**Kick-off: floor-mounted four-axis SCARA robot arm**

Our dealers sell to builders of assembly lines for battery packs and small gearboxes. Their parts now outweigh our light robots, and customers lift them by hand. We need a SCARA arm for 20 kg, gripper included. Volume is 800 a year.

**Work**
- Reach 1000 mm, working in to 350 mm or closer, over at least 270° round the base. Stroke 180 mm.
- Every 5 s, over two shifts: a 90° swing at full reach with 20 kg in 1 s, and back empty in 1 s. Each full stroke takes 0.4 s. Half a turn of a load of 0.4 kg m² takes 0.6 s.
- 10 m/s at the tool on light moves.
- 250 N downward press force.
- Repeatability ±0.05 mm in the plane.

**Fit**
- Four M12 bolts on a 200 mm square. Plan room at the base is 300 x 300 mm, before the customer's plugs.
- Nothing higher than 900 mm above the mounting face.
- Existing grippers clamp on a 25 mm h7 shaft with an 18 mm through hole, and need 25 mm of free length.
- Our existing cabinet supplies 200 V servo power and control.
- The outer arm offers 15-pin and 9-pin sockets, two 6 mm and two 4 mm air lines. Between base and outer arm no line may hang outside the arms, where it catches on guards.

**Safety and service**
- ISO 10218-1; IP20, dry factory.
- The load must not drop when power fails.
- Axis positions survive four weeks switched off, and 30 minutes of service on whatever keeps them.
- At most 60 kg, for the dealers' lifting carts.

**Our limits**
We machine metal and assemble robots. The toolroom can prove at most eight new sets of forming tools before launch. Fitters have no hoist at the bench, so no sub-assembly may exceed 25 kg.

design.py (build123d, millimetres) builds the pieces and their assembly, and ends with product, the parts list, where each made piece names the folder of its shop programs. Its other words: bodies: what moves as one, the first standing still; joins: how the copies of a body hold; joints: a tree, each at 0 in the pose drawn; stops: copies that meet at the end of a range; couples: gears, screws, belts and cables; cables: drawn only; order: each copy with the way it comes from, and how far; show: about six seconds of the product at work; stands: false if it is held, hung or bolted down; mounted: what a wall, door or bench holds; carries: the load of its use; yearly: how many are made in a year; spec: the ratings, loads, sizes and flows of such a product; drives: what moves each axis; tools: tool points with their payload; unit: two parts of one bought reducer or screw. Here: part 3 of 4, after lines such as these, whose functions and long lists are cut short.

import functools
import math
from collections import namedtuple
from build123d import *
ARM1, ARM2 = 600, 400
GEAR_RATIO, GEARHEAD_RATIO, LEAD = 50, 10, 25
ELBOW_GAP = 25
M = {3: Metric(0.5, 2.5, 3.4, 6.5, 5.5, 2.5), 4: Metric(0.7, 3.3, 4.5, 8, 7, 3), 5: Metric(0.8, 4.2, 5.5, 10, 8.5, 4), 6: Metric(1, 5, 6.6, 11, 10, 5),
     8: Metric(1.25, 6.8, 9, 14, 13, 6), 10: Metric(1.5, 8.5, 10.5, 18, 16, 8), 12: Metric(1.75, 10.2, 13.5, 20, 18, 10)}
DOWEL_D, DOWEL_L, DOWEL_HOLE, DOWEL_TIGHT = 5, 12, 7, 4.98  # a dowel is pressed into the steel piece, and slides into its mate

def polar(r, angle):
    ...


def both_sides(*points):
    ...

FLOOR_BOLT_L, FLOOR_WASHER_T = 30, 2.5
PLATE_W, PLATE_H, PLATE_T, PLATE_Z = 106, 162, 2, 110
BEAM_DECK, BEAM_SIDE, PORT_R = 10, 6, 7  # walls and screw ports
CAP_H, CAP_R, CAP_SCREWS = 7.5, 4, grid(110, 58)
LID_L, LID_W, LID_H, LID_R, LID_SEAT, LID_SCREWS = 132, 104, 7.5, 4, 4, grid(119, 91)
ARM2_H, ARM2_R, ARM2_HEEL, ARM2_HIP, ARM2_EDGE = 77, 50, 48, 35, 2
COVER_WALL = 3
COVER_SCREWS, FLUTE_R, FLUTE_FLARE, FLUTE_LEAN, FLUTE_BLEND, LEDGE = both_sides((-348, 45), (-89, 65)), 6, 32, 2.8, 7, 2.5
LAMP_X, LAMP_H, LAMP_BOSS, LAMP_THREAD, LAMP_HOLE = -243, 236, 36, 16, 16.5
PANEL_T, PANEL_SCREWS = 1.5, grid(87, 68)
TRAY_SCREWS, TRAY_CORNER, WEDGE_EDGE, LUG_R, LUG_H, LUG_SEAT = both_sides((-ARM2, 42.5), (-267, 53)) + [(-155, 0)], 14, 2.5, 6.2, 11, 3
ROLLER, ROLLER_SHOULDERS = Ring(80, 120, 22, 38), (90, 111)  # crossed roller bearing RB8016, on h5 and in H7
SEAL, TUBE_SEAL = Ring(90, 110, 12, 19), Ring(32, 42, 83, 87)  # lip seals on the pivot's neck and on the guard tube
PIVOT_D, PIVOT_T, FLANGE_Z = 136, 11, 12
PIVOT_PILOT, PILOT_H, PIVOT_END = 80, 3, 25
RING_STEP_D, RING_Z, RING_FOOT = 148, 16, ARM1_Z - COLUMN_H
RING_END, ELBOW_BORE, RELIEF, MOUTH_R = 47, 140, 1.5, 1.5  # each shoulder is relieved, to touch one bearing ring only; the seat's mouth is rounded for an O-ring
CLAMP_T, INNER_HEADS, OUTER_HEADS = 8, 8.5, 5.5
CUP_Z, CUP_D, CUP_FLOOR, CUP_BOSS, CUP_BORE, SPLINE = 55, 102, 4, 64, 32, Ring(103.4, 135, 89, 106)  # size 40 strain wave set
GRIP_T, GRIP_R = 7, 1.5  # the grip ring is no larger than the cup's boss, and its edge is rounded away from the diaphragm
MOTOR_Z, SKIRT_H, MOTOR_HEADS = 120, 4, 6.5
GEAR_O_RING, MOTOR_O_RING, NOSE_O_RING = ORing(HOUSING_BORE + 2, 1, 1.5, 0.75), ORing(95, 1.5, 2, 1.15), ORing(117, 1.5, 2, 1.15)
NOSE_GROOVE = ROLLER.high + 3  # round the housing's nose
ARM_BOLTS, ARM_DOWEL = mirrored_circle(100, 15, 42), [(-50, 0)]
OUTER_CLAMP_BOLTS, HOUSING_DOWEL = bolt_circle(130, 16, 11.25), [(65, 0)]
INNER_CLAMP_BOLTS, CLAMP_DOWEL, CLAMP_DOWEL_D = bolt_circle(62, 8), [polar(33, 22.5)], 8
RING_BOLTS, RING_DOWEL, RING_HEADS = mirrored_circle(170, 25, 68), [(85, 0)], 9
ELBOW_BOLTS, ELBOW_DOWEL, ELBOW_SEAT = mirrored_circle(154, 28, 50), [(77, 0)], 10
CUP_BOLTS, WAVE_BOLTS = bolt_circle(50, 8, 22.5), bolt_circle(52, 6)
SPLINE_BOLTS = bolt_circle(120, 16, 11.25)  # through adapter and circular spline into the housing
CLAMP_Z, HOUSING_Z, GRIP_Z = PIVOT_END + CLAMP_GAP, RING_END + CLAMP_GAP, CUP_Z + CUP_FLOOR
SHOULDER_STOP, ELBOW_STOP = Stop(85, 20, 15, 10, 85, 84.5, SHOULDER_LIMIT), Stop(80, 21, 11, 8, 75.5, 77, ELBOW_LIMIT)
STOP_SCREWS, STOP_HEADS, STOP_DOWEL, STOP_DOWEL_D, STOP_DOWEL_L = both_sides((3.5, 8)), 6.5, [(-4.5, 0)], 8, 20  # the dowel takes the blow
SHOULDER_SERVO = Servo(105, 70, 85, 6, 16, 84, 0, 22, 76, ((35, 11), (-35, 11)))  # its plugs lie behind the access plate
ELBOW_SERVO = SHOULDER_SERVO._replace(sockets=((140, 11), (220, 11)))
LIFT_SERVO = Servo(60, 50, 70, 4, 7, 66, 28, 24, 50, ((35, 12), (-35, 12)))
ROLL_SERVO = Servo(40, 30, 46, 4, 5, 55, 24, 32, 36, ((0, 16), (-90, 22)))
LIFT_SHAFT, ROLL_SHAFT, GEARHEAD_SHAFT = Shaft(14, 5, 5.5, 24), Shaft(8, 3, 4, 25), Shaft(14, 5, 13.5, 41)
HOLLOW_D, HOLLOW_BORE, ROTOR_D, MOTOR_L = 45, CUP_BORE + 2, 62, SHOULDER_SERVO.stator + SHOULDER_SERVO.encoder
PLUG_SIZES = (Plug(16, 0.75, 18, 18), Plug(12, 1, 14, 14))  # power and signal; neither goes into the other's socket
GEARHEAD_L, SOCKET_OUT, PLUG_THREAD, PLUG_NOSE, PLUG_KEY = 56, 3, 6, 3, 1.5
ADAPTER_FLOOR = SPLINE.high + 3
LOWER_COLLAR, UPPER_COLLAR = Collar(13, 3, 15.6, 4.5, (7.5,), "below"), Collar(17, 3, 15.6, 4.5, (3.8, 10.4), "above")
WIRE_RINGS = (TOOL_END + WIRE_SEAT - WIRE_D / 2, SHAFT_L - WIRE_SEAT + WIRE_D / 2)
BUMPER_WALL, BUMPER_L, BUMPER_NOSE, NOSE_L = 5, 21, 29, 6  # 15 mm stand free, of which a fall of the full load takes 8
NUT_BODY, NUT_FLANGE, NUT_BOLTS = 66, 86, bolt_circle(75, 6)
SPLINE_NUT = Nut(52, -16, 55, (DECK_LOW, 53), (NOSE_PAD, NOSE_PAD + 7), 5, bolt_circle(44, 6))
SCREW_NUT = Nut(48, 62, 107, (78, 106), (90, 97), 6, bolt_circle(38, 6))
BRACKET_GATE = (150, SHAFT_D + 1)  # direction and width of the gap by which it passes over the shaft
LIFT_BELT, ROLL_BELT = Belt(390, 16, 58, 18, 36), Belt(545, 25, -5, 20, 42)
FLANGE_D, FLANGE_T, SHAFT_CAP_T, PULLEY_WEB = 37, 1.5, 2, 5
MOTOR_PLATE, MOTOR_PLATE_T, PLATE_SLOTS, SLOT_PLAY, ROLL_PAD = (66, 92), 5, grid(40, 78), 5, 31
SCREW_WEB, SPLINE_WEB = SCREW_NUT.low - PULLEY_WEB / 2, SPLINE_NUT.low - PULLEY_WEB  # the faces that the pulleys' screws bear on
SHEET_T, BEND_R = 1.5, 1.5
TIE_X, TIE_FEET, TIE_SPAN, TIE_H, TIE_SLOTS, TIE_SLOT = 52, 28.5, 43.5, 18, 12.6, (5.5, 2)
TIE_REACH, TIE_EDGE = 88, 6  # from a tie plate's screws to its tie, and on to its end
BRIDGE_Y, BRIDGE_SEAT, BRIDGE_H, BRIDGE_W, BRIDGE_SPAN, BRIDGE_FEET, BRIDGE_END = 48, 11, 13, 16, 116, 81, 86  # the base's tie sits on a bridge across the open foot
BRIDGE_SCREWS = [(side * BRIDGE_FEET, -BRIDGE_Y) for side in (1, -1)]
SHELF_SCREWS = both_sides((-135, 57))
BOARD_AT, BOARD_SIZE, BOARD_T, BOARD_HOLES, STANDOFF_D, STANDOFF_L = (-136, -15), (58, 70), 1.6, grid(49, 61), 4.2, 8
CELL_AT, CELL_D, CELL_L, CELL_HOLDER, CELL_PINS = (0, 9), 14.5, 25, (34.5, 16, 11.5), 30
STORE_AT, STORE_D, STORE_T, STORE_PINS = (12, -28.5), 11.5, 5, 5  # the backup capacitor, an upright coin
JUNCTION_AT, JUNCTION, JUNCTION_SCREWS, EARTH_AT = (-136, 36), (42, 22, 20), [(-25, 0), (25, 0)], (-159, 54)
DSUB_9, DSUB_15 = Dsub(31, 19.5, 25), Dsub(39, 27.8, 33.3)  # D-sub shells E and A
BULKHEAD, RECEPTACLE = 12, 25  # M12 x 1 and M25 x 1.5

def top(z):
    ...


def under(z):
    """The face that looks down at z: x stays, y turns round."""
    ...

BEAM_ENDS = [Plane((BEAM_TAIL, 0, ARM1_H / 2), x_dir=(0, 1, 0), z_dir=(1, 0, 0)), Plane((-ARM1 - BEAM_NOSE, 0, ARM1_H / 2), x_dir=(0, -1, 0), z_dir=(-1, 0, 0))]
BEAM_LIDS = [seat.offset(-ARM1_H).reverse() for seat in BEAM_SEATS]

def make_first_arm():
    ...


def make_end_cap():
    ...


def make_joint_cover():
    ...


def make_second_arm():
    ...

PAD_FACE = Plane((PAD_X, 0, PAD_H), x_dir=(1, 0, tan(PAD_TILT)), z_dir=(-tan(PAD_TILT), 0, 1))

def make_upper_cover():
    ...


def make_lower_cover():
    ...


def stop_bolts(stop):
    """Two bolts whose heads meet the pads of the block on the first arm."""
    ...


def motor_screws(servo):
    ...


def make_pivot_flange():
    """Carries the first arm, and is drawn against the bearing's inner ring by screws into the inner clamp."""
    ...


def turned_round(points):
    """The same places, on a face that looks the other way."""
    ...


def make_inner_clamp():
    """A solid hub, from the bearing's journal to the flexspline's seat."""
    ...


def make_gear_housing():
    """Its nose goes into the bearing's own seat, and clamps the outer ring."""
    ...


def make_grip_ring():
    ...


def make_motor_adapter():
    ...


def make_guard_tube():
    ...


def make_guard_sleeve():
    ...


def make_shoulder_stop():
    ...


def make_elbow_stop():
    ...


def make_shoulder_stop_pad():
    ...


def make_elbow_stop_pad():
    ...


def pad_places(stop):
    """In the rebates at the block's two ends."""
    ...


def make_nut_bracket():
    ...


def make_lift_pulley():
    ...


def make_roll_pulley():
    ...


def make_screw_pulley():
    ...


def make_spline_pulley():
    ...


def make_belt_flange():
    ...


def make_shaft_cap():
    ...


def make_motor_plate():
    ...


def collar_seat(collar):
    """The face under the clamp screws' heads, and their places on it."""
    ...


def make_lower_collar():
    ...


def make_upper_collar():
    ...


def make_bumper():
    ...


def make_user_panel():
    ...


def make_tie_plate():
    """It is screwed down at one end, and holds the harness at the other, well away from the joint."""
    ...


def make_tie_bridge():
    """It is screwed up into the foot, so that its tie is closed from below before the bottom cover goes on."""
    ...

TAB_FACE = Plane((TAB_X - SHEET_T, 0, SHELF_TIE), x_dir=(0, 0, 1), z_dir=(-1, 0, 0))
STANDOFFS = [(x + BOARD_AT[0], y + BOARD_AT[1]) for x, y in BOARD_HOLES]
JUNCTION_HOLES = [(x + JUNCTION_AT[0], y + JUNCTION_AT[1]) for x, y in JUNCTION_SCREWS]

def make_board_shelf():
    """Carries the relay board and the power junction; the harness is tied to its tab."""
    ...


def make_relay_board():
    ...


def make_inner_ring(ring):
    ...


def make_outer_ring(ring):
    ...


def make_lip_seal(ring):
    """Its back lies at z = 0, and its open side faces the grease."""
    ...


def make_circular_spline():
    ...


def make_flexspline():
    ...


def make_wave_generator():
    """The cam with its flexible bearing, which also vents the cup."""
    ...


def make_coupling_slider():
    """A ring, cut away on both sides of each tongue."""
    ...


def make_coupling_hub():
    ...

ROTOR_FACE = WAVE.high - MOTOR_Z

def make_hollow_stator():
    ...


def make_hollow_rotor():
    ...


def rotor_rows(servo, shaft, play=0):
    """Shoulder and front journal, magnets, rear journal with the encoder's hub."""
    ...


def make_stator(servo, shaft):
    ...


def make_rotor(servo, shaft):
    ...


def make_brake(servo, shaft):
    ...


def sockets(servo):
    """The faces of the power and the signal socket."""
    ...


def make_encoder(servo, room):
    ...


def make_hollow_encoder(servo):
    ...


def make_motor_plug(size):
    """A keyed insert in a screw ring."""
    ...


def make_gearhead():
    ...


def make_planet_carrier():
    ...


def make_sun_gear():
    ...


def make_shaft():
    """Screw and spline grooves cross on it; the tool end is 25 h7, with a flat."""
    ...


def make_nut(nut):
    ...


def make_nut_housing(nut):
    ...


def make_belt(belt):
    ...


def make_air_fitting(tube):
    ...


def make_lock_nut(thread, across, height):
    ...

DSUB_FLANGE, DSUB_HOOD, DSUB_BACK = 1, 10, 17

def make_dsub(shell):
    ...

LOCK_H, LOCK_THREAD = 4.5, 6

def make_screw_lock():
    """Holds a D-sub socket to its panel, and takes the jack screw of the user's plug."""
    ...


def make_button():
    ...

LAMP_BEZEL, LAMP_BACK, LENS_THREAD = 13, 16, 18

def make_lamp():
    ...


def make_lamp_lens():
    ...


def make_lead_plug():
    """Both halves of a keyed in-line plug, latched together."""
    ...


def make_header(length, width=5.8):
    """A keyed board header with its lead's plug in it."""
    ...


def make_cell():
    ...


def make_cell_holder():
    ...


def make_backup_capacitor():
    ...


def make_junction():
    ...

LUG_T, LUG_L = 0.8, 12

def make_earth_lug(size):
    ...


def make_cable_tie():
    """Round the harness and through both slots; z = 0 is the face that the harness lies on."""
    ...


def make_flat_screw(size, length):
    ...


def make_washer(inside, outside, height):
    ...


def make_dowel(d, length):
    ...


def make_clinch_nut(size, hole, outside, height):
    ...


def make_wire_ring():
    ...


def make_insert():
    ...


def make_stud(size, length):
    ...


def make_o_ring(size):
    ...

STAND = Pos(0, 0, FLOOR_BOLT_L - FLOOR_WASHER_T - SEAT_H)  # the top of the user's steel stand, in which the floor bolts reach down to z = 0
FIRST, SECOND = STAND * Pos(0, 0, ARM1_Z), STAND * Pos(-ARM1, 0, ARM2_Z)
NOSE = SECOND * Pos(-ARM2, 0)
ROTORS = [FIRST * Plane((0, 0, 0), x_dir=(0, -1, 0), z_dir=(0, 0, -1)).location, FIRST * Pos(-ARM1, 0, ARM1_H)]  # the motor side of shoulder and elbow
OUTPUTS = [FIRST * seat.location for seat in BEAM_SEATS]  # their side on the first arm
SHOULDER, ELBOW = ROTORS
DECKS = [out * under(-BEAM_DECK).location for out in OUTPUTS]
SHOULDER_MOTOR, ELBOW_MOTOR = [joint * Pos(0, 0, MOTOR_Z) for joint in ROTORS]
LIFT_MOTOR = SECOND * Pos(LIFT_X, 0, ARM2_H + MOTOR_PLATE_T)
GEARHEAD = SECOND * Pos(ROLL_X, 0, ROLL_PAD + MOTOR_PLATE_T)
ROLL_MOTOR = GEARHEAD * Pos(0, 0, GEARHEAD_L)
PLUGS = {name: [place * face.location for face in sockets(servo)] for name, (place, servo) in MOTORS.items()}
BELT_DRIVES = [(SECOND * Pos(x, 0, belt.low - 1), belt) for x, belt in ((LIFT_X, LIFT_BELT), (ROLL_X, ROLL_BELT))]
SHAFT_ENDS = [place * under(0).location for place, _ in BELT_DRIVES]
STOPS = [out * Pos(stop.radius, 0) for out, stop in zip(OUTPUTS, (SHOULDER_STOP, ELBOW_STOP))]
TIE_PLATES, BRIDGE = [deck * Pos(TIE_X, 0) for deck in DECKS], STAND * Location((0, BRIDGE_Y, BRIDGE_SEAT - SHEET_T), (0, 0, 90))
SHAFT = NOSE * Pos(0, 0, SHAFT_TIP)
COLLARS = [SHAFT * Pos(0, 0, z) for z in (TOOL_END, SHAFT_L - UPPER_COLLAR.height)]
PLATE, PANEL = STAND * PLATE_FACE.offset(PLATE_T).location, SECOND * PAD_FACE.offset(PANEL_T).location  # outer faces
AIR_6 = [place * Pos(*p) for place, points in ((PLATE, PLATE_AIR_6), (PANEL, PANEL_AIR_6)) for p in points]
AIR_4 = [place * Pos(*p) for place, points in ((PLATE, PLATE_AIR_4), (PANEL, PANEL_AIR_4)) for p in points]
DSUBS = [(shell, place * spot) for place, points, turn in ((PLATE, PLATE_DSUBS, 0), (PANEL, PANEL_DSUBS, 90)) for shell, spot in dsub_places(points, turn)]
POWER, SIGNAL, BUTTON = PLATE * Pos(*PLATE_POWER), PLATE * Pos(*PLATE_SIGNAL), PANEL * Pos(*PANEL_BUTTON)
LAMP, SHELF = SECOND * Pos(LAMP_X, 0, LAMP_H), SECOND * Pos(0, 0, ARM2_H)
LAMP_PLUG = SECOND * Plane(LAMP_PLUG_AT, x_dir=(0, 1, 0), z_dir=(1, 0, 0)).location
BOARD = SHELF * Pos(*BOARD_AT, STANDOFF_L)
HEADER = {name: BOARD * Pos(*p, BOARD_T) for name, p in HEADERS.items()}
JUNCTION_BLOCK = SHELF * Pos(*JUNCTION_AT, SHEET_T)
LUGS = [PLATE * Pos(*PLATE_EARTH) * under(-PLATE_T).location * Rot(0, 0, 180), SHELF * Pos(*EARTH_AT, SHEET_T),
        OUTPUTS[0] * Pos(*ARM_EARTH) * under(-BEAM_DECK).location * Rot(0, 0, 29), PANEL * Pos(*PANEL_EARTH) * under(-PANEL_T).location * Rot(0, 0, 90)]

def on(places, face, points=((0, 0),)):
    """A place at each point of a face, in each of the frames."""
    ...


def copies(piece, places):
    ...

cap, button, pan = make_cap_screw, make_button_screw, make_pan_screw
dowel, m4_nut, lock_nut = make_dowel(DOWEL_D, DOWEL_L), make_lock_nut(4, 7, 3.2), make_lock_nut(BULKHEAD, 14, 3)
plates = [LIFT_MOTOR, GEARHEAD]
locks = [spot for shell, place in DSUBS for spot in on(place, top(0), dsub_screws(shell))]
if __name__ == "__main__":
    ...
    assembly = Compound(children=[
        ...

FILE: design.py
        *copies(cap(6, 20), on(SECOND, top(ELBOW_SEAT), ELBOW_BOLTS)),  # Elbow screw
        *copies(dowel, on(SHOULDER, top(RING_FOOT - DOWEL_L / 2), RING_DOWEL) + on(ELBOW, top(ELBOW_GAP - DOWEL_L / 2), ELBOW_DOWEL)),  # Flange dowel
        *copies(cap(SHOULDER_STOP.bolt, 20), on(SHOULDER, under(RING_Z), stop_bolts(SHOULDER_STOP))),  # Shoulder stop bolt
        *copies(cap(ELBOW_STOP.bolt, 12), on(ELBOW, under(FLANGE_Z), stop_bolts(ELBOW_STOP))),  # Elbow stop bolt
        *copies(make_outer_ring(ROLLER), ROTORS),  # Roller outer ring
        *copies(make_inner_ring(ROLLER), OUTPUTS),  # Roller inner ring
        *copies(make_pivot_flange(), OUTPUTS),  # Pivot flange
        *copies(cap(5, 40), on(ROTORS, under(FLANGE_Z + OUTER_HEADS), OUTER_CLAMP_BOLTS)),  # Outer clamp screw
        *copies(make_lip_seal(SEAL), on(ROTORS, top(SEAL.low))),  # Lip seal
        *copies(make_inner_clamp(), OUTPUTS),  # Inner clamp
        *copies(cap(8, 30), on(OUTPUTS, under(INNER_HEADS - PILOT_H), INNER_CLAMP_BOLTS)),  # Inner clamp screw
        *copies(make_dowel(CLAMP_DOWEL_D, DOWEL_L), on(OUTPUTS, top(CLAMP_Z - DOWEL_L / 2), CLAMP_DOWEL)),  # Clamp dowel
        *copies(make_guard_tube(), OUTPUTS),  # Guard tube
        *copies(make_guard_sleeve(), on(OUTPUTS, under(-PILOT_H)) + on(ROTORS, top(MOTOR_Z + MOTOR_L))),  # Guard sleeve
        *copies(make_gear_housing(), ROTORS),  # Gear housing
        *copies(dowel, on(ROTORS, top(RING_END - DOWEL_L / 2), HOUSING_DOWEL)),  # Housing dowel
        *copies(make_grip_ring(), on(OUTPUTS, top(GRIP_Z))),  # Grip ring
        *copies(cap(10, 25), on(OUTPUTS, top(GRIP_Z + GRIP_T), CUP_BOLTS)),  # Flexspline screw
        *copies(cap(6, 45), on(ROTORS, top(MOTOR_Z), SPLINE_BOLTS)),  # Circular spline screw
        *copies(make_o_ring(NOSE_O_RING), on(ROTORS, top(NOSE_GROOVE + NOSE_O_RING.width / 2))),  # Nose O-ring
        *copies(make_o_ring(GEAR_O_RING), on(ROTORS, top(SPLINE.low - GEAR_O_RING.depth / 2))),  # Housing O-ring
        *copies(make_o_ring(GEAR_O_RING), on(ROTORS, top(SPLINE.high + GEAR_O_RING.depth / 2))),  # Adapter O-ring
        *copies(make_o_ring(MOTOR_O_RING), on(ROTORS, top(MOTOR_Z - MOTOR_O_RING.depth / 2))),  # Motor O-ring
        *copies(make_motor_adapter(), ROTORS),  # Motor adapter
        *copies(cap(6, 16), on(ROTORS, under(ADAPTER_FLOOR + MOTOR_HEADS), motor_screws(SHOULDER_SERVO))),  # Joint motor screw
        *copies(cap(4, 30), on(ROTORS, under(TUBE_SEAL.low), WAVE_BOLTS)),  # Wave generator screw
        *copies(make_lip_seal(TUBE_SEAL), on(ROTORS, under(TUBE_SEAL.high))),  # Tube seal
        SHOULDER * make_circular_spline(),  # Shoulder circular spline-1
        OUTPUTS[0] * make_flexspline(),  # Shoulder flexspline-1
        SHOULDER * make_wave_generator(),  # Shoulder wave generator-1
        SHOULDER * make_coupling_slider(),  # Shoulder coupling slider-1
        SHOULDER * make_coupling_hub(),  # Shoulder coupling hub-1
        SHOULDER_MOTOR * make_hollow_stator(),  # Shoulder stator-1
        SHOULDER_MOTOR * make_hollow_rotor(),  # Shoulder rotor-1
        SHOULDER_MOTOR * make_hollow_encoder(SHOULDER_SERVO),  # Shoulder encoder-1
        ELBOW * make_circular_spline(),  # Elbow circular spline-1
        OUTPUTS[1] * make_flexspline(),  # Elbow flexspline-1
        ELBOW * make_wave_generator(),  # Elbow wave generator-1
        ELBOW * make_coupling_slider(),  # Elbow coupling slider-1
        ELBOW * make_coupling_hub(),  # Elbow coupling hub-1
        ELBOW_MOTOR * make_hollow_stator(),  # Elbow stator-1
        ELBOW_MOTOR * make_hollow_rotor(),  # Elbow rotor-1
        ELBOW_MOTOR * make_hollow_encoder(ELBOW_SERVO),  # Elbow encoder-1
        *copies(make_shaft_cap(), SHAFT_ENDS),  # Shaft cap
        *copies(button(5, 12), on(SHAFT_ENDS, top(SHAFT_CAP_T))),  # Shaft screw
        *copies(make_motor_plug(PLUG_SIZES[0]), [power for power, _ in PLUGS.values()]),  # Motor plug
        *copies(make_motor_plug(PLUG_SIZES[1]), [signal for _, signal in PLUGS.values()]),  # Encoder plug

        FIRST * make_first_arm(),  # First arm-1
        *copies(dowel, on(OUTPUTS, top(-DOWEL_L / 2), ARM_DOWEL)),  # Arm dowel
        *copies(cap(8, 20), on(DECKS, top(0), ARM_BOLTS)),  # Arm screw
        STOPS[0] * make_shoulder_stop(),  # Shoulder stop-1
        *copies(cap(6, 20), on(STOPS[0], top(SHOULDER_STOP.height - STOP_HEADS), STOP_SCREWS)),  # Shoulder stop screw
        *copies(make_shoulder_stop_pad(), [OUTPUTS[0] * place for place in pad_places(SHOULDER_STOP)]),  # Shoulder stop pad
        STOPS[1] * make_elbow_stop(),  # Elbow stop-1
        *copies(cap(6, 16), on(STOPS[1], top(ELBOW_STOP.height - STOP_HEADS), STOP_SCREWS)),  # Elbow stop screw
        *copies(make_elbow_stop_pad(), [OUTPUTS[1] * place for place in pad_places(ELBOW_STOP)]),  # Elbow stop pad
        *copies(make_dowel(STOP_DOWEL_D, STOP_DOWEL_L), on(STOPS, top(-BEAM_DECK), STOP_DOWEL)),  # Stop dowel
        *copies(make_tie_plate(), TIE_PLATES),  # Tie plate
        *copies(button(4, 8), on(TIE_PLATES, top(SHEET_T), both_sides((0, TIE_FEET)))),  # Tie plate screw
        BRIDGE * make_tie_bridge(),  # Tie bridge-1
        *copies(button(4, 8), on(STAND, under(BRIDGE_SEAT - SHEET_T), BRIDGE_SCREWS)),  # Base tie screw
        *copies(make_cable_tie(), on(TIE_PLATES, top(TIE_H), [(TIE_REACH, 0)]) + on(BRIDGE, top(BRIDGE_H + SHEET_T)) + on(SHELF, TAB_FACE)),  # Cable tie
        *copies(make_end_cap(), [FIRST * end.location for end in BEAM_ENDS]),  # End cap
        *copies(pan(4, 16), on([FIRST * end.location for end in BEAM_ENDS], top(CAP_H), CAP_SCREWS)),  # End cap screw
        *copies(make_joint_cover(), [FIRST * lid.location for lid in BEAM_LIDS]),  # Joint cover
        *copies(pan(4, 12), on([FIRST * lid.location for lid in BEAM_LIDS], top(LID_SEAT), LID_SCREWS)),  # Joint cover screw

        SECOND * make_second_arm(),  # Second arm-1
        SHAFT * make_shaft(),  # Shaft-1
        NOSE * make_nut_housing(SPLINE_NUT),  # Spline nut housing-1
        NOSE * make_nut(SPLINE_NUT),  # Spline nut-1
        NOSE * make_nut_housing(SCREW_NUT),  # Screw nut housing-1
        NOSE * make_nut(SCREW_NUT),  # Screw nut-1
        NOSE * make_nut_bracket(),  # Nut bracket-1
        *copies(cap(5, 70), on(NOSE, top(SCREW_NUT.flange[1]), NUT_BOLTS)),  # Nut stack screw
        NOSE * make_screw_pulley(),  # Screw pulley-1
        NOSE * make_spline_pulley(),  # Spline pulley-1
        *copies(button(6, 10), on(NOSE, under(SCREW_WEB), SCREW_NUT.screws)),  # Screw pulley screw
        *copies(make_flat_screw(5, 12), on(NOSE, under(SPLINE_WEB), SPLINE_NUT.screws)),  # Spline pulley screw
        *copies(make_bumper(), [NOSE * Pos(0, 0, z) for z in (SCREW_NUT.high, SPLINE_WEB - BUMPER_L)]),  # Bumper
        COLLARS[0] * make_lower_collar(),  # Lower collar-1
        COLLARS[1] * make_upper_collar(),  # Upper collar-1
        *copies(cap(3, 12), on(COLLARS[0], *collar_seat(LOWER_COLLAR)) + on(COLLARS[1], *collar_seat(UPPER_COLLAR))),  # Collar screw
        *copies(make_wire_ring(), [SHAFT * Pos(0, 0, z) for z in WIRE_RINGS]),  # Collar ring
        *copies(make_motor_plate(), on(plates, top(-MOTOR_PLATE_T))),  # Motor plate
        *copies(make_washer(5.3, 10, 1), on(plates, top(0), PLATE_SLOTS)),  # Slot washer
        *copies(cap(5, 14), on(plates, top(1), PLATE_SLOTS)),  # Slot screw
        *copies(cap(4, 12), on(plates, top(LIFT_SERVO.flange), motor_screws(LIFT_SERVO)) + on(ROLL_MOTOR, top(ROLL_SERVO.flange), motor_screws(ROLL_SERVO))),  # Small motor screw
        LIFT_MOTOR * make_stator(LIFT_SERVO, LIFT_SHAFT),  # Lift stator-1
        LIFT_MOTOR * make_rotor(LIFT_SERVO, LIFT_SHAFT),  # Lift rotor-1
        LIFT_MOTOR * make_brake(LIFT_SERVO, LIFT_SHAFT),  # Lift brake-1
        LIFT_MOTOR * make_encoder(LIFT_SERVO, rotor_rows(LIFT_SERVO, LIFT_SHAFT, 0.06)),  # Lift encoder-1
        ROLL_MOTOR * make_stator(ROLL_SERVO, ROLL_SHAFT),  # Roll stator-1
        ROLL_MOTOR * make_rotor(ROLL_SERVO, ROLL_SHAFT),  # Roll rotor-1
        ROLL_MOTOR * make_brake(ROLL_SERVO, ROLL_SHAFT),  # Roll brake-1
        ROLL_MOTOR * make_encoder(ROLL_SERVO, rotor_rows(ROLL_SERVO, ROLL_SHAFT, 0.06)),  # Roll encoder-1
        GEARHEAD * make_gearhead(),  # Gearhead case-1
        GEARHEAD * make_planet_carrier(),  # Planet carrier-1
        GEARHEAD * make_sun_gear(),  # Sun gear-1
        BELT_DRIVES[0][0] * make_lift_pulley(),  # Lift pulley-1
        BELT_DRIVES[1][0] * make_roll_pulley(),  # Roll pulley-1
        *copies(make_belt_flange(), [place * Pos(0, 0, belt.width + 2) for place, belt in BELT_DRIVES]),  # Belt flange
        NOSE * make_belt(LIFT_BELT),  # Lift belt-1
        NOSE * make_belt(ROLL_BELT),  # Roll belt-1

        SHELF * make_board_shelf(),  # Board shelf-1
        *copies(button(4, 8), on(SHELF, top(SHEET_T), SHELF_SCREWS)),  # Shelf screw
        *copies(make_washer(3, STANDOFF_D, STANDOFF_L), on(SHELF, top(0), STANDOFFS)),  # Standoff
        *copies(make_clinch_nut(3, STANDOFF_D, 6.3, 1.5), on(SHELF, under(0), turned_round(JUNCTION_HOLES))),  # Clinch nut
        BOARD * make_relay_board(),  # Relay board-1
        *copies(pan(3, 6), on(BOARD, top(BOARD_T), BOARD_HOLES) + on(JUNCTION_BLOCK, top(3), JUNCTION_SCREWS)),  # Board screw
        HEADER["trunk"] * make_header(22, 5),  # Trunk header-1
        *copies(make_header(17.4), [HEADER[name] for name in ("elbow", "lift", "roll")]),  # Encoder header
        *copies(make_header(7.4), [HEADER[name] for name in ("lamp", "button")]),  # Panel header
        BOARD * Pos(*CELL_AT, BOARD_T) * make_cell_holder(),  # Cell holder-1
        BOARD * Pos(*CELL_AT, BOARD_T) * make_cell(),  # Backup cell-1
        BOARD * Pos(*STORE_AT, BOARD_T) * make_backup_capacitor(),  # Backup capacitor-1
        JUNCTION_BLOCK * make_junction(),  # Power junction-1
        *copies(make_earth_lug(4), LUGS),  # Earth lug
        *copies(button(4, 8), on(LUGS[0], under(-PLATE_T)) + on(LUGS[1:3], top(LUG_T))),  # Earth screw
        LUGS[3] * Pos(0, 0, -PANEL_T) * make_stud(4, 10),  # Earth stud-1
        *copies(m4_nut, on(LUGS[0], top(LUG_T)) + on(LUGS[1], under(-SHEET_T)) + on(LUGS[3], top(LUG_T))),  # Earth nut

        SECOND * make_upper_cover(),  # Upper cover-1
        *copies(button(4, 12), on(SECOND, top(ARM2_H + LEDGE), COVER_SCREWS)),  # Upper cover screw
        SECOND * make_lower_cover(),  # Lower cover-1
        *copies(button(4, 12), on(SECOND, under(-LUG_SEAT), TRAY_SCREWS)),  # Lower cover screw
        SECOND * PAD_FACE.location * make_user_panel(),  # User panel-1
        *copies(button(4, 8), on(PANEL, top(0), PANEL_SCREWS)),  # Panel screw
        *copies(make_insert(), on(SECOND, PAD_FACE, PANEL_SCREWS)),  # Panel insert
        *copies(make_air_fitting(6), AIR_6),  # Air fitting 6
        *copies(make_air_fitting(4), AIR_4),  # Air fitting 4
        BUTTON * make_button(),  # Brake button-1
        *copies(lock_nut, on(AIR_6[:2] + AIR_4[:2], under(-PLATE_T)) + on(AIR_6[2:] + AIR_4[2:] + [BUTTON], under(-PANEL_T))),  # Bulkhead nut
        *copies(make_dsub(DSUB_9), [place for shell, place in DSUBS if shell is DSUB_9]),  # User socket 9
        *copies(make_dsub(DSUB_15), [place for shell, place in DSUBS if shell is DSUB_15]),  # User socket 15
        *copies(make_screw_lock(), on(locks, top(DSUB_FLANGE))),  # Screw lock
        *copies(make_lock_nut(3, 5.5, 2.4), [spot * Rot(0, 0, 30) for spot in on(locks[:4], under(-PLATE_T)) + on(locks[4:], under(-PANEL_T))]),  # Socket nut
        LAMP * make_lamp(),  # Lamp-1
        LAMP * make_lamp_lens(),  # Lamp lens-1
        LAMP * under(-COVER_WALL).location * make_lock_nut(LAMP_THREAD, 19, 4),  # Lamp nut-1
        LAMP_PLUG * make_lead_plug(),  # Lamp plug-1
    ])


# ======== The product
def named(piece, first, last=None):
    return [f"{piece}-{k}" for k in range(first, (last or first) + 1)]


def share(joint, **counts):
    """The copies that the shoulder (0) or the elbow (1) has of pieces that both use."""
    return [copy for piece, n in counts.items() for copy in named(piece.replace("_", " "), joint * n + 1, joint * n + n)]


def bought(what, finish, material, grams, **more):
    return {"bought": what, "finish": finish, "material": material, "grams": round(grams, 1), **more}


def threads(face, points, d, pitch, depth, male=False):
    return [{"male": male, "d": d, "pitch": pitch, "from": list(face.from_local_coords((x, y, 0))), "to": list(face.from_local_coords((x, y, -depth)))} for x, y in points]


def axial(d, pitch, high, low, male):
    return threads(top(high), [(0, 0)], d, pitch, high - low, male)


def plug_threads(servo):
    return [thread for face, plug in zip(sockets(servo), PLUG_SIZES) for thread in threads(face, [(0, 0)], plug.thread, plug.pitch, PLUG_THREAD + 1)]


def servo_pieces(name, watts, grams, servo, shaft):
    what = f"AC servo motor {watts} W 200 V, {servo.frame} mm frame, with 24 V spring-applied brake and 17-bit absolute encoder"
    end = {} if shaft is ROLL_SHAFT else {"threads": threads(under(-shaft.length), [(0, 0)], 5, M[5].pitch, 12)}
    return {f"{name} stator": bought(what, "black paint", "aluminium", 0.48 * grams), f"{name} rotor": bought(what, "steel", "steel", 0.22 * grams, **end),
            f"{name} encoder": bought(what, "dark red plastic", "PBT", 0.06 * grams, threads=plug_threads(servo)), f"{name} brake": bought(what, "dark grey paint", "steel", 0.24 * grams)}


def hollow_servo_pieces(name, watts, grams, servo):
    what = f"hollow-shaft AC servo motor {watts} W 200 V, 2000 rpm rated and 4000 at most, {HOLLOW_BORE} mm bore, with shaft seal and 17-bit absolute encoder"
    return {f"{name} stator": bought(what, "black paint", "aluminium", 0.66 * grams, threads=threads(under(0), motor_screws(servo), servo.screw, M[servo.screw].pitch, servo.flange - 2)),
            f"{name} rotor": bought(what, "steel", "steel", 0.29 * grams, threads=threads(under(ROTOR_FACE), WAVE_BOLTS, 4, M[4].pitch, 9)),
            f"{name} encoder": bought(what, "dark red plastic", "PBT", 0.05 * grams, threads=plug_threads(servo))}


def gear_pieces(name):
    what = f"strain wave gear set, cup type, size 40, {GEAR_RATIO}:1, with a hollow Oldham coupling, greased"
    parts = (("circular spline", 720), ("flexspline", 240), ("wave generator", 480), ("coupling slider", 40), ("coupling hub", 280))
    return {f"{name} {part}": bought(what, "steel", "alloy steel", grams) for part, grams in parts}


WHITE_PAINT, WHITE = "#f1f1ef paint", "#f1f1ef plastic"
SPINDLE, PLANETARY = "ball screw spline 25 mm, lead 25, hollow, with rotary nuts", "planetary gearbox 60 mm, 10:1, for a 40 mm servo"
CROSSED, LAMP_UNIT = "crossed roller bearing RB8016, sealed, 80 x 120 x 16", "panel lamp 16 mm, amber LED 24 V 0.5 W"

# The screws of gears, clamps, motors, pulleys, shaft ends and collars go in with medium thread locker. Cap screws are of class 12.9; the flexspline's take 74 N m,
# the circular spline's 15, the inner clamp's 30 and the outer clamp's 8 (all crosswise, in three steps), the nut stack's 6 and the collars' 2.
STANDARD = {
    "ISO7089 M12": ["Floor washer"], "ISO7089 M5": ["Slot washer"], "ISO4032 M4": ["Earth nut"], "ISO4032 M3": ["Socket nut"],
    "STANDOFF M3x8": ["Standoff"], "CLINCH M3": ["Clinch nut"], "STUD M4x10": ["Earth stud"], "INSERT M4x6": ["Panel insert"],
    "ISO4762 M10x25": ["Flexspline screw"], "ISO4762 M10x20": ["Shoulder stop bolt"],
    "ISO4762 M8x30": ["Inner clamp screw"], "ISO4762 M8x25": ["Ring screw"], "ISO4762 M8x20": ["Arm screw"], "ISO4762 M8x12": ["Elbow stop bolt"],
    "ISO4762 M6x45": ["Circular spline screw"], "ISO4762 M6x20": ["Elbow screw", "Shoulder stop screw"], "ISO4762 M6x16": ["Joint motor screw", "Elbow stop screw"],
    "ISO4762 M5x70": ["Nut stack screw"], "ISO4762 M5x40": ["Outer clamp screw"], "ISO4762 M5x14": ["Slot screw"], "ISO4762 M4x30": ["Wave generator screw"],
    "ISO4762 M4x12": ["Small motor screw"], "ISO4762 M3x12": ["Collar screw"], "ISO10642 M5x12": ["Spline pulley screw"],
    "ISO7380 M6x10": ["Screw pulley screw"], "ISO7380 M5x12": ["Shaft screw"], "ISO7380 M4x12": ["Upper cover screw", "Lower cover screw"],
    "ISO7380 M4x8": ["Bottom cover screw", "Access screw", "Connector plate screw", "Tie plate screw", "Base tie screw", "Shelf screw", "Earth screw", "Panel screw"],
    "ISO7045 M4x16": ["End cap screw"], "ISO7045 M4x12": ["Joint cover screw"], "ISO7045 M3x6": ["Board screw"],
    "ISO2338 5x12": ["Flange dowel", "Housing dowel", "Arm dowel"], "ISO2338 8x12": ["Clamp dowel"], "ISO2338 8x20": ["Stop dowel"],
    **{f"ORING {size.bore}x{size.cord}": names for size, names in ((NOSE_O_RING, ["Nose O-ring"]), (GEAR_O_RING, ["Housing O-ring", "Adapter O-ring"]), (MOTOR_O_RING, ["Motor O-ring"]))}}
PLATED = ["Access screw", "Connector plate screw", "Ring screw", "Shoulder stop bolt", "Elbow stop bolt", "Shoulder stop screw", "Upper cover screw", "Lower cover screw", "Panel screw", "Collar screw"]
MADE = [
    ("aluminium A356", WHITE_PAINT, ["Base", "Second arm"]),
    ("aluminium 6063-T6", "#d4d6d8 anodised aluminium", ["First arm"]),
    ("aluminium 6061-T6", "aluminium", ["Gear housing", "Motor adapter", "Nut bracket", "Lift pulley", "Roll pulley", "Screw pulley", "Spline pulley"]),
    ("aluminium 5052-H32", "aluminium", ["Access plate"]),
    ("steel C45", "nickel", ["Shoulder ring", "Elbow flange", "Pivot flange", "Shoulder stop", "Lower collar", "Upper collar"]),
    ("steel C45", "blackened steel", ["Elbow stop", "Grip ring", "Inner clamp", "Guard tube"]),
    ("mild steel S235", "zinc steel", ["Motor plate"]),
    ("steel DC01", "zinc steel", ["Bottom cover", "Connector plate", "Tie plate", "Tie bridge", "Board shelf", "Belt flange", "Shaft cap"]),
    ("steel DC01", WHITE_PAINT, ["User panel"]),
    ("ABS", WHITE, ["Upper cover", "Lower cover", "End cap", "Joint cover"]),
    ("acetal (POM)", "white plastic", ["Guard sleeve"]),
    ("TPU", "black rubber", ["Bumper", "Elbow stop pad"]),
    ("TPU", "light grey plastic", ["Shoulder stop pad"]),
    ("FR4", "green plastic", ["Relay board"])]
pieces = {
    **{name: {"folder": name.lower().replace(" ", "_"), "material": material, "finish": finish} for material, finish, names in MADE for name in names},
    **{name: {"bought": size, **({"finish": "nickel"} if name in PLATED else {})} for size, names in STANDARD.items() for name in names},
    "Floor bolt": {"bought": f"ISO4762 M12x{FLOOR_BOLT_L}", "finish": "nickel"},
    **hollow_servo_pieces("Shoulder", 750, 3600, SHOULDER_SERVO), **hollow_servo_pieces("Elbow", 600, 3300, ELBOW_SERVO),
    **servo_pieces("Lift", 400, 1700, LIFT_SERVO, LIFT_SHAFT), **servo_pieces("Roll", 150, 750, ROLL_SERVO, ROLL_SHAFT),
    **gear_pieces("Shoulder"), **gear_pieces("Elbow"),
    "Roller outer ring": bought(CROSSED, "steel", "bearing steel", 380), "Roller inner ring": bought(CROSSED, "steel", "bearing steel", 320),
    "Lip seal": bought("radial shaft seal 90 x 110 x 7, NBR", "black rubber", "rubber NBR", 35), "Tube seal": bought("radial shaft seal 32 x 42 x 4, FKM", "black rubber", "rubber FKM", 4),
    "Collar ring": bought("round wire snap ring (circlip) DIN 7993 A25", "blackened steel", "spring steel", 1.9),
    "Gearhead case": bought(PLANETARY, "dark grey paint", "aluminium", 450, threads=threads(top(GEARHEAD_L), motor_screws(ROLL_SERVO), 4, M[4].pitch, 10)),
    "Planet carrier": bought(PLANETARY, "steel", "steel", 230, threads=threads(under(-GEARHEAD_SHAFT.length), [(0, 0)], 5, M[5].pitch, 12)),
    "Sun gear": bought(PLANETARY, "steel", "steel", 55),
    "Shaft": bought(SPINDLE, "chrome", "hardened steel", 710),
    "Spline nut housing": bought(SPINDLE, "steel", "hardened steel", 300), "Screw nut housing": bought(SPINDLE, "steel", "hardened steel", 370),
    "Spline nut": bought(SPINDLE, "steel", "hardened steel", 490, threads=threads(under(SPLINE_NUT.low), SPLINE_NUT.screws, SPLINE_NUT.size, M[SPLINE_NUT.size].pitch, 10)),
    "Screw nut": bought(SPINDLE, "steel", "hardened steel", 510, threads=threads(under(SCREW_NUT.low), SCREW_NUT.screws, SCREW_NUT.size, M[SCREW_NUT.size].pitch, 10)),
    "Lift belt": bought(f"toothed belt {LIFT_BELT.width} AT5 {LIFT_BELT.length}", "black rubber", "rubber", 21),
    "Roll belt": bought(f"toothed belt {ROLL_BELT.width} AT5 {ROLL_BELT.length}", "black rubber", "rubber", 46),
    **{name: bought(what, finish, "PA6", grams, threads=axial(plug.thread, plug.pitch, 0, -PLUG_THREAD, True)) for plug, (name, what, finish, grams) in zip(PLUG_SIZES, (
        ("Motor plug", "keyed servo power plug M16, 3 + PE + 2 pins, 630 V 14 A", "orange plastic", 18), ("Encoder plug", "keyed signal plug M12, A-coded, 8 pins, 30 V 2 A", "green plastic", 9)))},
    "Power receptacle": bought("keyed round receptacle M25, 19 pins, 250 V 13 A, with cable clamp", "nickel", "zinc", 60, threads=axial(RECEPTACLE, 1.5, 0, -11, True)),
    "Signal receptacle": bought("keyed round receptacle M25, 26 pins, 50 V 3 A, with cable clamp", "nickel", "zinc", 55, threads=axial(RECEPTACLE, 1.5, 0, -11, True)),
    "Receptacle nut": bought("lock nut M25 x 1.5", "nickel", "brass", 12, threads=axial(RECEPTACLE, 1.5, 5, 0, False)),
    "Air fitting 6": bought("bulkhead push-in union for 6 mm tube", "#cdb99c plastic", "PBT", 9, threads=axial(BULKHEAD, 1, 0, -10, True)),
    "Air fitting 4": bought("bulkhead push-in union for 4 mm tube", "black plastic", "PBT", 8, threads=axial(BULKHEAD, 1, 0, -10, True)),
    "Brake button": bought("panel push button 12 mm, 24 V 1 A, momentary, with a keyed plug at its back", "nickel", "brass", 9, threads=axial(BULKHEAD, 1, 0, -10, True)),
    "Bulkhead nut": bought("lock nut M12 x 1, 14 across flats", "nickel", "brass", 1.5, threads=axial(BULKHEAD, 1, 3, 0, False)),
    "User socket 9": bought("D-sub socket, 9 pins, with a keyed plug at its back", "black plastic", "PBT", 8),
    "User socket 15": bought("D-sub socket, 15 pins, with a keyed plug at its back", "black plastic", "PBT", 11),
    "Screw lock": bought("screw lock M3 for a D-sub socket", "nickel", "brass", 0.7, threads=axial(3, M[3].pitch, 0, -LOCK_THREAD, True)),
    "Lamp": bought(LAMP_UNIT, "chrome", "brass", 22, threads=axial(LAMP_THREAD, 1, 0, -10, True) + axial(LENS_THREAD, 1, LAMP_BEZEL, LAMP_BEZEL - 5, False)),
    "Lamp lens": bought(LAMP_UNIT, "#f07a10 plastic", "PC", 2, threads=axial(LENS_THREAD, 1, LAMP_BEZEL, LAMP_BEZEL - 4, True)),
    "Lamp nut": bought("lock nut M16 x 1, 19 across flats", "nickel", "brass", 4, threads=axial(LAMP_THREAD, 1, 4, 0, False)),
    "Lamp plug": bought("in-line plug and socket JST SM, 2 pins", "black plastic", "PA6", 1.5),
    "Trunk header": bought("board header JST PHD, 20 pins, with plug", "white plastic", "PA6", 2),
    "Encoder header": bought("board header JST XH, 6 pins, with plug", "white plastic", "PA6", 1.5),
    "Panel header": bought("board header JST XH, 2 pins, with plug", "white plastic", "PA6", 0.6),
    "Backup cell": bought("primary cell ER14250, 3.6 V", "purple plastic", "steel", 10),
    "Cell holder": bought("clip holder for a 1/2 AA cell, with solder pins", "black plastic", "PA6", 3),
    "Backup capacitor": bought("double-layer capacitor 0.33 F 5.5 V, upright coin type, with solder tags", "dark green plastic", "steel", 1.5),
    "Power junction": bought("connector block, 20 ways, 250 V 15 A, with latching plugs", "white plastic", "PA6", 25),
    "Earth lug": bought("ring terminal M4", "tin", "copper", 1),
    "Cable tie": bought("cable tie 4.8 mm", "white plastic", "PA6", 1, flexible=True)}
JOINTS = ("Shoulder", "Elbow")


def motor_side(k):
    return [("Shoulder ring-1", "Elbow flange-1")[k], *[f"{JOINTS[k]} {part}-1" for part in ("circular spline", "stator", "encoder")], f"Guard sleeve-{k + 3}",
            *named(f"{JOINTS[k]} stop bolt", 1, 2), *[f"{ring} O-ring-{k + 1}" for ring in ("Nose", "Housing", "Adapter", "Motor")],
            *share(k, Flange_dowel=1, Roller_outer_ring=1, Outer_clamp_screw=16, Lip_seal=1, Gear_housing=1, Housing_dowel=1,
                   Circular_spline_screw=16, Motor_adapter=1, Joint_motor_screw=4, Motor_plug=1, Encoder_plug=1)]


def wave_copies(name):
    return [f"{name} {part}-1" for part in ("wave generator", "coupling slider", "coupling hub")]


def arm_side(k):
    return [f"{JOINTS[k]} flexspline-1", f"{JOINTS[k]} stop-1", *named(f"{JOINTS[k]} stop screw", 1, 2), *named(f"{JOINTS[k]} stop pad", 1, 2),
            *share(k, Roller_inner_ring=1, Pivot_flange=1, Inner_clamp=1, Inner_clamp_screw=8, Clamp_dowel=1, Guard_tube=1, Guard_sleeve=1, Grip_ring=1, Flexspline_screw=8, Stop_dowel=1,
                   Arm_dowel=1, Arm_screw=8, Tie_plate=1, Tie_plate_screw=2, Cable_tie=1, End_cap=1, End_cap_screw=4, Joint_cover=1, Joint_cover_screw=4)]


def put(what, way=None, travel=None, **more):
    step = {"put": [what] if isinstance(what, str) else what, **more}
    return {**step, "from": [round(v, 4) for v in way], "travel": travel} if way else step


def group(name, *steps):
    return {"group": name, "steps": list(steps)}


ABOVE, BELOW, BACK, FRONT = (0, 0, 1), (0, 0, -1), (0, 1, 0), (0, -1, 0)
OUTSIDE, INSIDE = tuple(PAD_FACE.z_dir), tuple(-PAD_FACE.z_dir)
COLLAR_SCREWS = named("Collar screw", 1, 3)
SCREW_NUT_COPIES = ["Screw nut housing-1", "Screw nut-1", "Screw pulley-1", *named("Screw pulley screw", 1, 6)]
SOLDERED = ["Trunk header-1", *named("Encoder header", 1, 3), *named("Panel header", 1, 2), "Cell holder-1", "Backup capacitor-1"]


def servo_copies(name):
    return [f"{name} {part}-1" for part in ("stator", "rotor", "encoder", "brake") if f"{name} {part}" in pieces]


def joint_drive(k):
    name, (motor, arm) = JOINTS[k], ((BELOW, ABOVE), (ABOVE, BELOW))[k]
    return group(
        f"{name} drive",
        put(motor_side(k)[0]), put(share(k, Housing_dowel=1, Flange_dowel=1), motor, 20),
        put(share(k, Roller_outer_ring=1, Roller_inner_ring=1), motor, 40),
        group(f"{name} housing", put(share(k, Gear_housing=1)), put(f"Nose O-ring-{k + 1}", in_place="opened"), put(f"Housing O-ring-{k + 1}", motor, 10)),
        put(f"@{name} housing", motor, 20), put(share(k, Outer_clamp_screw=16), arm, 50), put(share(k, Lip_seal=1), arm, 15),
        group(f"{name} clamp", put(share(k, Inner_clamp=1)), put(share(k, Clamp_dowel=1), arm, 15)), put(f"@{name} clamp", motor, 90),
        group(f"{name} pivot", put(share(k, Pivot_flange=1)), put(share(k, Guard_sleeve=1), arm, 20), put(share(k, Arm_dowel=1), arm, 20)),
        put(f"@{name} pivot", arm, 30), put(share(k, Inner_clamp_screw=8), arm, 50), put(share(k, Guard_tube=1), motor, 80),
        put(f"{name} flexspline-1", motor, 170), put(share(k, Grip_ring=1), motor, 170), put(share(k, Flexspline_screw=8), motor, 180),
        put(f"{name} circular spline-1", motor, 140),
        group(f"{name} motor", put(share(k, Motor_adapter=1)), put(f"Adapter O-ring-{k + 1}", arm, 10), put(f"Motor O-ring-{k + 1}", motor, 10), put(servo_copies(name), motor, 30),
              put(share(k, Joint_motor_screw=4), arm, 40), put(wave_copies(name), arm, 20), put(share(k, Wave_generator_screw=6), arm, 40), put(share(k, Tube_seal=1), arm, 15)),
        # Centring: the sixteen screws are first only snug, and are tightened while the motor turns at 30 rpm. The drive is then run in, and passes on its current ripple.
        put(f"@{name} motor", motor, 140), put(share(k, Circular_spline_screw=16), motor, 190), *plug_steps(name),
        put(f"Guard sleeve-{k + 3}", motor, 20), put(named(f"{name} stop bolt", 1, 2), arm, 30))


def plug_steps(name):
    return [put(f"{kind} plug-{list(PLUGS).index(name) + 1}", tuple(Plane(place).z_dir), 12) for kind, place in zip(("Motor", "Encoder"), PLUGS[name])]


def stop_steps(k, way):
    name = f"{JOINTS[k]} stop"
    back = [-v for v in way]
    return [group(name, put(f"{name}-1"), put(share(k, Stop_dowel=1), back, 20), put(named(f"{name} pad", 1, 2), back, 20)),
            put(f"@{name}", way, 20), put(named(f"{name} screw", 1, 2), way, 30)]


def pulley_steps(name, k):
    return [put(share(k, Belt_flange=1), BELOW, 40), put(f"{name} pulley-1", BELOW, 40), put(share(k, Shaft_cap=1), BELOW, 10), put(share(k, Shaft_screw=1), BELOW, 20)]


def port_steps(k, outside, inside):
    return [put(share(k, Air_fitting_6=2, Air_fitting_4=2, User_socket_9=1, User_socket_15=1), outside, 30), put(share(k, Bulkhead_nut=4), inside, 25),
            put(share(k, Screw_lock=4), outside, 15), put(share(k, Socket_nut=4), inside, 20)]


def tie_steps(k, *path):
    name = f"{JOINTS[k]} tie"
    return [group(name, put(share(k, Tie_plate=1)), put(share(k, Cable_tie=1), in_place="tied")), put(f"@{name}", path=list(path))]


# The robot is built on a fixture that holds the foot by its rim, and leaves the column open from below.
robot_steps = [
    put("Base-1"),
    joint_drive(0), put("@Shoulder drive", ABOVE, 280), put(named("Ring screw", 1, 8), ABOVE, 50),
    group("First arm", put("First arm-1"), *stop_steps(0, BELOW), *stop_steps(1, ABOVE)),
    put("@First arm", ABOVE, 30), put(share(0, Arm_screw=8), ABOVE, 100), put("Earth lug-3", path=[[0, 0, 20], [-15, -10, 0], [0, 0, 60]]), put("Earth screw-3", ABOVE, 85),
    group("Second arm", put("Second arm-1"), joint_drive(1), put("@Elbow drive", BELOW, 280), put(named("Elbow screw", 1, 8), ABOVE, 280),
          # The spindle's maker screws the pulley to the screw nut before it loads the balls, and delivers the matched unit so; its nuts never leave the shaft after that.
          group("Matched spindle", put(["Shaft-1", "Spline nut housing-1", "Spline nut-1"]),
                group("Screw nut", put(SCREW_NUT_COPIES[:2]), put("Screw pulley-1", BELOW, 25), put(named("Screw pulley screw", 1, 6), BELOW, 20)), put("@Screw nut", ABOVE, 240)),
          # The endless lift belt is passed over the shaft and the screw nut, and hung on its pulley. With both run up the shaft, the bracket goes on from the side;
          # as they come down again, the belt's two runs drop into its open slots.
          group("Spindle", put("@Matched spindle"), put("Lift belt-1", in_place="threaded"),
                put("Nut bracket-1", path=[[0, 0, 14], [*[round(v, 2) for v in polar(-70, BRACKET_GATE[0])], 0]], aside=dict.fromkeys([*SCREW_NUT_COPIES, "Lift belt-1"], [0, 0, 60])),
                put("Bumper-1", ABOVE, 190)),
          put("@Spindle", ABOVE, 220), put(named("Nut stack screw", 1, 6), ABOVE, 110),
          put("Spline pulley-1", BELOW, 160), put(named("Spline pulley screw", 1, 6), BELOW, 30), put("Bumper-2", BELOW, 110),
          group("Roll drive", put("Motor plate-2"), put(["Gearhead case-1", "Planet carrier-1", "Sun gear-1"], ABOVE, 50), put(share(1, Small_motor_screw=4), ABOVE, 70),
                put(servo_copies("Roll"), ABOVE, 35), put(share(2, Small_motor_screw=4), ABOVE, 125), *pulley_steps("Roll", 1), *plug_steps("Roll")),
          put("@Roll drive", ABOVE, 100), put("Roll belt-1", in_place="threaded"), put(share(1, Slot_washer=4), ABOVE, 60), put(share(1, Slot_screw=4), ABOVE, 80),
          group("Lift drive", put("Motor plate-1"), put(servo_copies("Lift"), ABOVE, 35), put(share(0, Small_motor_screw=4), ABOVE, 130), *pulley_steps("Lift", 0), *plug_steps("Lift")),
          # The lift pulley is lowered into the wide part of the belt's loop, and drawn back until the belt is taut.
          put("@Lift drive", path=[[-49, 0, 0], [0, 0, 50]]),
          put(share(0, Slot_washer=4), ABOVE, 20), put(share(0, Slot_screw=4), ABOVE, 40),
          group("Electrics", put("Board shelf-1"), put(named("Standoff", 1, 4) + named("Clinch nut", 1, 2), BELOW, 15),
                group("Board", put("Relay board-1"), put(SOLDERED, ABOVE, 15), put("Backup cell-1", ABOVE, 20)), put("@Board", ABOVE, 30), put("Power junction-1", ABOVE, 30),
                put(named("Board screw", 1, 6), ABOVE, 30), put("Earth lug-2", ABOVE, 10), put("Earth screw-2", ABOVE, 20), put("Earth nut-2", BELOW, 15)),
          put("@Electrics", ABOVE, 60), put(named("Shelf screw", 1, 2), ABOVE, 40)),
    put("@Second arm", ABOVE, 30), put(share(1, Arm_screw=8), BELOW, 100),
    group("Connectors", put("Connector plate-1"), put(["Power receptacle-1", "Signal receptacle-1"], BACK, 30), put(named("Receptacle nut", 1, 2), FRONT, 25), *port_steps(0, BACK, FRONT),
          put("Earth screw-1", BACK, 15), put("Earth lug-1", FRONT, 15), put("Earth nut-1", FRONT, 15)),
    put("@Connectors", BACK, 30), put(named("Connector plate screw", 1, 6), BACK, 20),
    # The harness is made up on the connector plate, with a mark for each tie. Line by line, largest plug first, it is pushed from the open foot straight up the shoulder's
    # guard tube, and drawn out of the first arm's upper opening. The base's tie is closed from below, 24 mm inside the foot.
    put("Tie bridge-1", BELOW, 40), put(named("Base tie screw", 1, 2), BELOW, 25), put("Cable tie-3", in_place="tied"),
    # Both tie plates are tied to their marks outside the arm. They go in with the harness by the upper opening, the elbow's first, and are screwed down through the openings.
    *tie_steps(1, [0, 0, -4], [ARM1 - TIE_X - TIE_REACH / 2, 0, 0], [0, 0, 70]), *tie_steps(0, [0, 0, 12], [TIE_X + TIE_REACH / 2, 0, 0], [0, 0, 70]),
    put(share(0, Tie_plate_screw=2), ABOVE, 85), put(share(1, Tie_plate_screw=2), BELOW, 85),
    # The lines go on from the opening under the elbow up its guard tube, and are tied to the board shelf with the joints at mid-range.
    put("Cable tie-4", in_place="tied"),
    put("Bottom cover-1", BELOW, 30), put(named("Bottom cover screw", 1, 4), BELOW, 20),
    put("Access plate-1", FRONT, 20), put(named("Access screw", 1, 4), FRONT, 25),
    put("Joint cover-1", ABOVE, 20), put(share(0, Joint_cover_screw=4), ABOVE, 25), put("Joint cover-2", BELOW, 20), put(share(1, Joint_cover_screw=4), BELOW, 25),
    put("End cap-1", (1, 0, 0), 20), put(share(0, End_cap_screw=4), (1, 0, 0), 25), put("End cap-2", (-1, 0, 0), 20), put(share(1, End_cap_screw=4), (-1, 0, 0), 25),
    group("Hood", put("Upper cover-1"), put(named("Panel insert", 1, 4), OUTSIDE, 15), put(["Lamp-1", "Lamp lens-1"], ABOVE, 30), put("Lamp nut-1", BELOW, 25), put("Lamp plug-1", BELOW, 25)),
    # No lead ties the hood: the lamp's and the panel's lines are drawn out of its window on their service loops, and plugged in there.
    put("@Hood", ABOVE, 220), put(named("Upper cover screw", 1, 4), ABOVE, 220),
    group("Panel", put("User panel-1"), put("Earth stud-1", OUTSIDE, 15), put("Earth lug-4", INSIDE, 15), put("Earth nut-3", INSIDE, 15),
          *port_steps(1, OUTSIDE, INSIDE), put("Brake button-1", OUTSIDE, 25), put("Bulkhead nut-9", INSIDE, 25)),
    put("@Panel", OUTSIDE, 30), put(named("Panel screw", 1, 4), OUTSIDE, 20),
    put("Lower cover-1", BELOW, 130), put(named("Lower cover screw", 1, 5), BELOW, 30),
    # Each collar is slid past its groove while the ring is sprung in, and is then drawn back over it
    put("Lower collar-1", BELOW, 50), put("Collar ring-1", BELOW, 40),
    put("Upper collar-1", ABOVE, 25), put("Collar ring-2", ABOVE, 10), put(COLLAR_SCREWS, FRONT, 30)]
order = [group("Robot", *robot_steps), put("@Robot"), put(named("Floor washer", 1, 4), ABOVE, 20), put(named("Floor bolt", 1, 4), ABOVE, 50)]


def axis(name, kind, on, moves, place, **more):
    return {"name": name, "type": kind, "on": on, "moves": moves, "at": [round(v, 2) for v in place.position], "axis": [0, 0, 1], **more}


product = {
    "name": "Four-axis SCARA robot, 1000 mm reach, 20 kg",
    "yearly": 800,
    "pieces": pieces,
    "bodies": {
        "base": ["Base-1"],
        "first arm": ["First arm-1", *arm_side(0), *arm_side(1), "Earth lug-3", "Earth screw-3"],
        "second arm": ["Second arm-1", *motor_side(1), *named("Elbow screw", 1, 8), "Spline nut housing-1", "Screw nut housing-1", "Nut bracket-1", *named("Nut stack screw", 1, 6),
                       *named("Motor plate", 1, 2), *named("Slot washer", 1, 8), *named("Slot screw", 1, 8), *named("Small motor screw", 1, 12),
                       *named("Motor plug", 3, 4), *named("Encoder plug", 3, 4),
                       *[f"{name} {part}-1" for name in ("Lift", "Roll") for part in ("stator", "brake", "encoder", "belt")], "Gearhead case-1",
                       "Board shelf-1", *named("Shelf screw", 1, 2), *named("Standoff", 1, 4), *named("Clinch nut", 1, 2), "Relay board-1", *named("Board screw", 1, 6), *SOLDERED, "Backup cell-1",
                       "Power junction-1", "Cable tie-4", "Upper cover-1", *named("Upper cover screw", 1, 4), "Lower cover-1", *named("Lower cover screw", 1, 5),
                       "User panel-1", *named("Panel screw", 1, 4), *named("Panel insert", 1, 4), "Brake button-1", *named("Bulkhead nut", 5, 9), "Lamp-1", "Lamp lens-1", "Lamp nut-1",
                       "Lamp plug-1", "Earth stud-1", "Earth lug-4", "Earth nut-3",
                       *share(1, Earth_lug=1, Earth_screw=1, Earth_nut=1, Air_fitting_6=2, Air_fitting_4=2, User_socket_9=1, User_socket_15=1, Screw_lock=4, Socket_nut=4)],
        "spline nut": ["Spline nut-1", "Spline pulley-1", *named("Spline pulley screw", 1, 6), "Bumper-2"],
        "shaft": ["Shaft-1", "Lower collar-1", "Upper collar-1", *COLLAR_SCREWS, *named("Collar ring", 1, 2)],
        "screw nut": ["Screw nut-1", "Screw pulley-1", *named("Screw pulley screw", 1, 6), "Bumper-1"],
        **{f"{name.lower()} rotor": [f"{name} rotor-1", *wave_copies(name), *share(k, Wave_generator_screw=6, Tube_seal=1)] for k, name in enumerate(JOINTS)},
        "lift rotor": ["Lift rotor-1", "Lift pulley-1", "Belt flange-1", "Shaft cap-1", "Shaft screw-1"],
        "roll pulley": ["Planet carrier-1", "Roll pulley-1", "Belt flange-2", "Shaft cap-2", "Shaft screw-2"],
        "roll rotor": ["Roll rotor-1", "Sun gear-1"]},
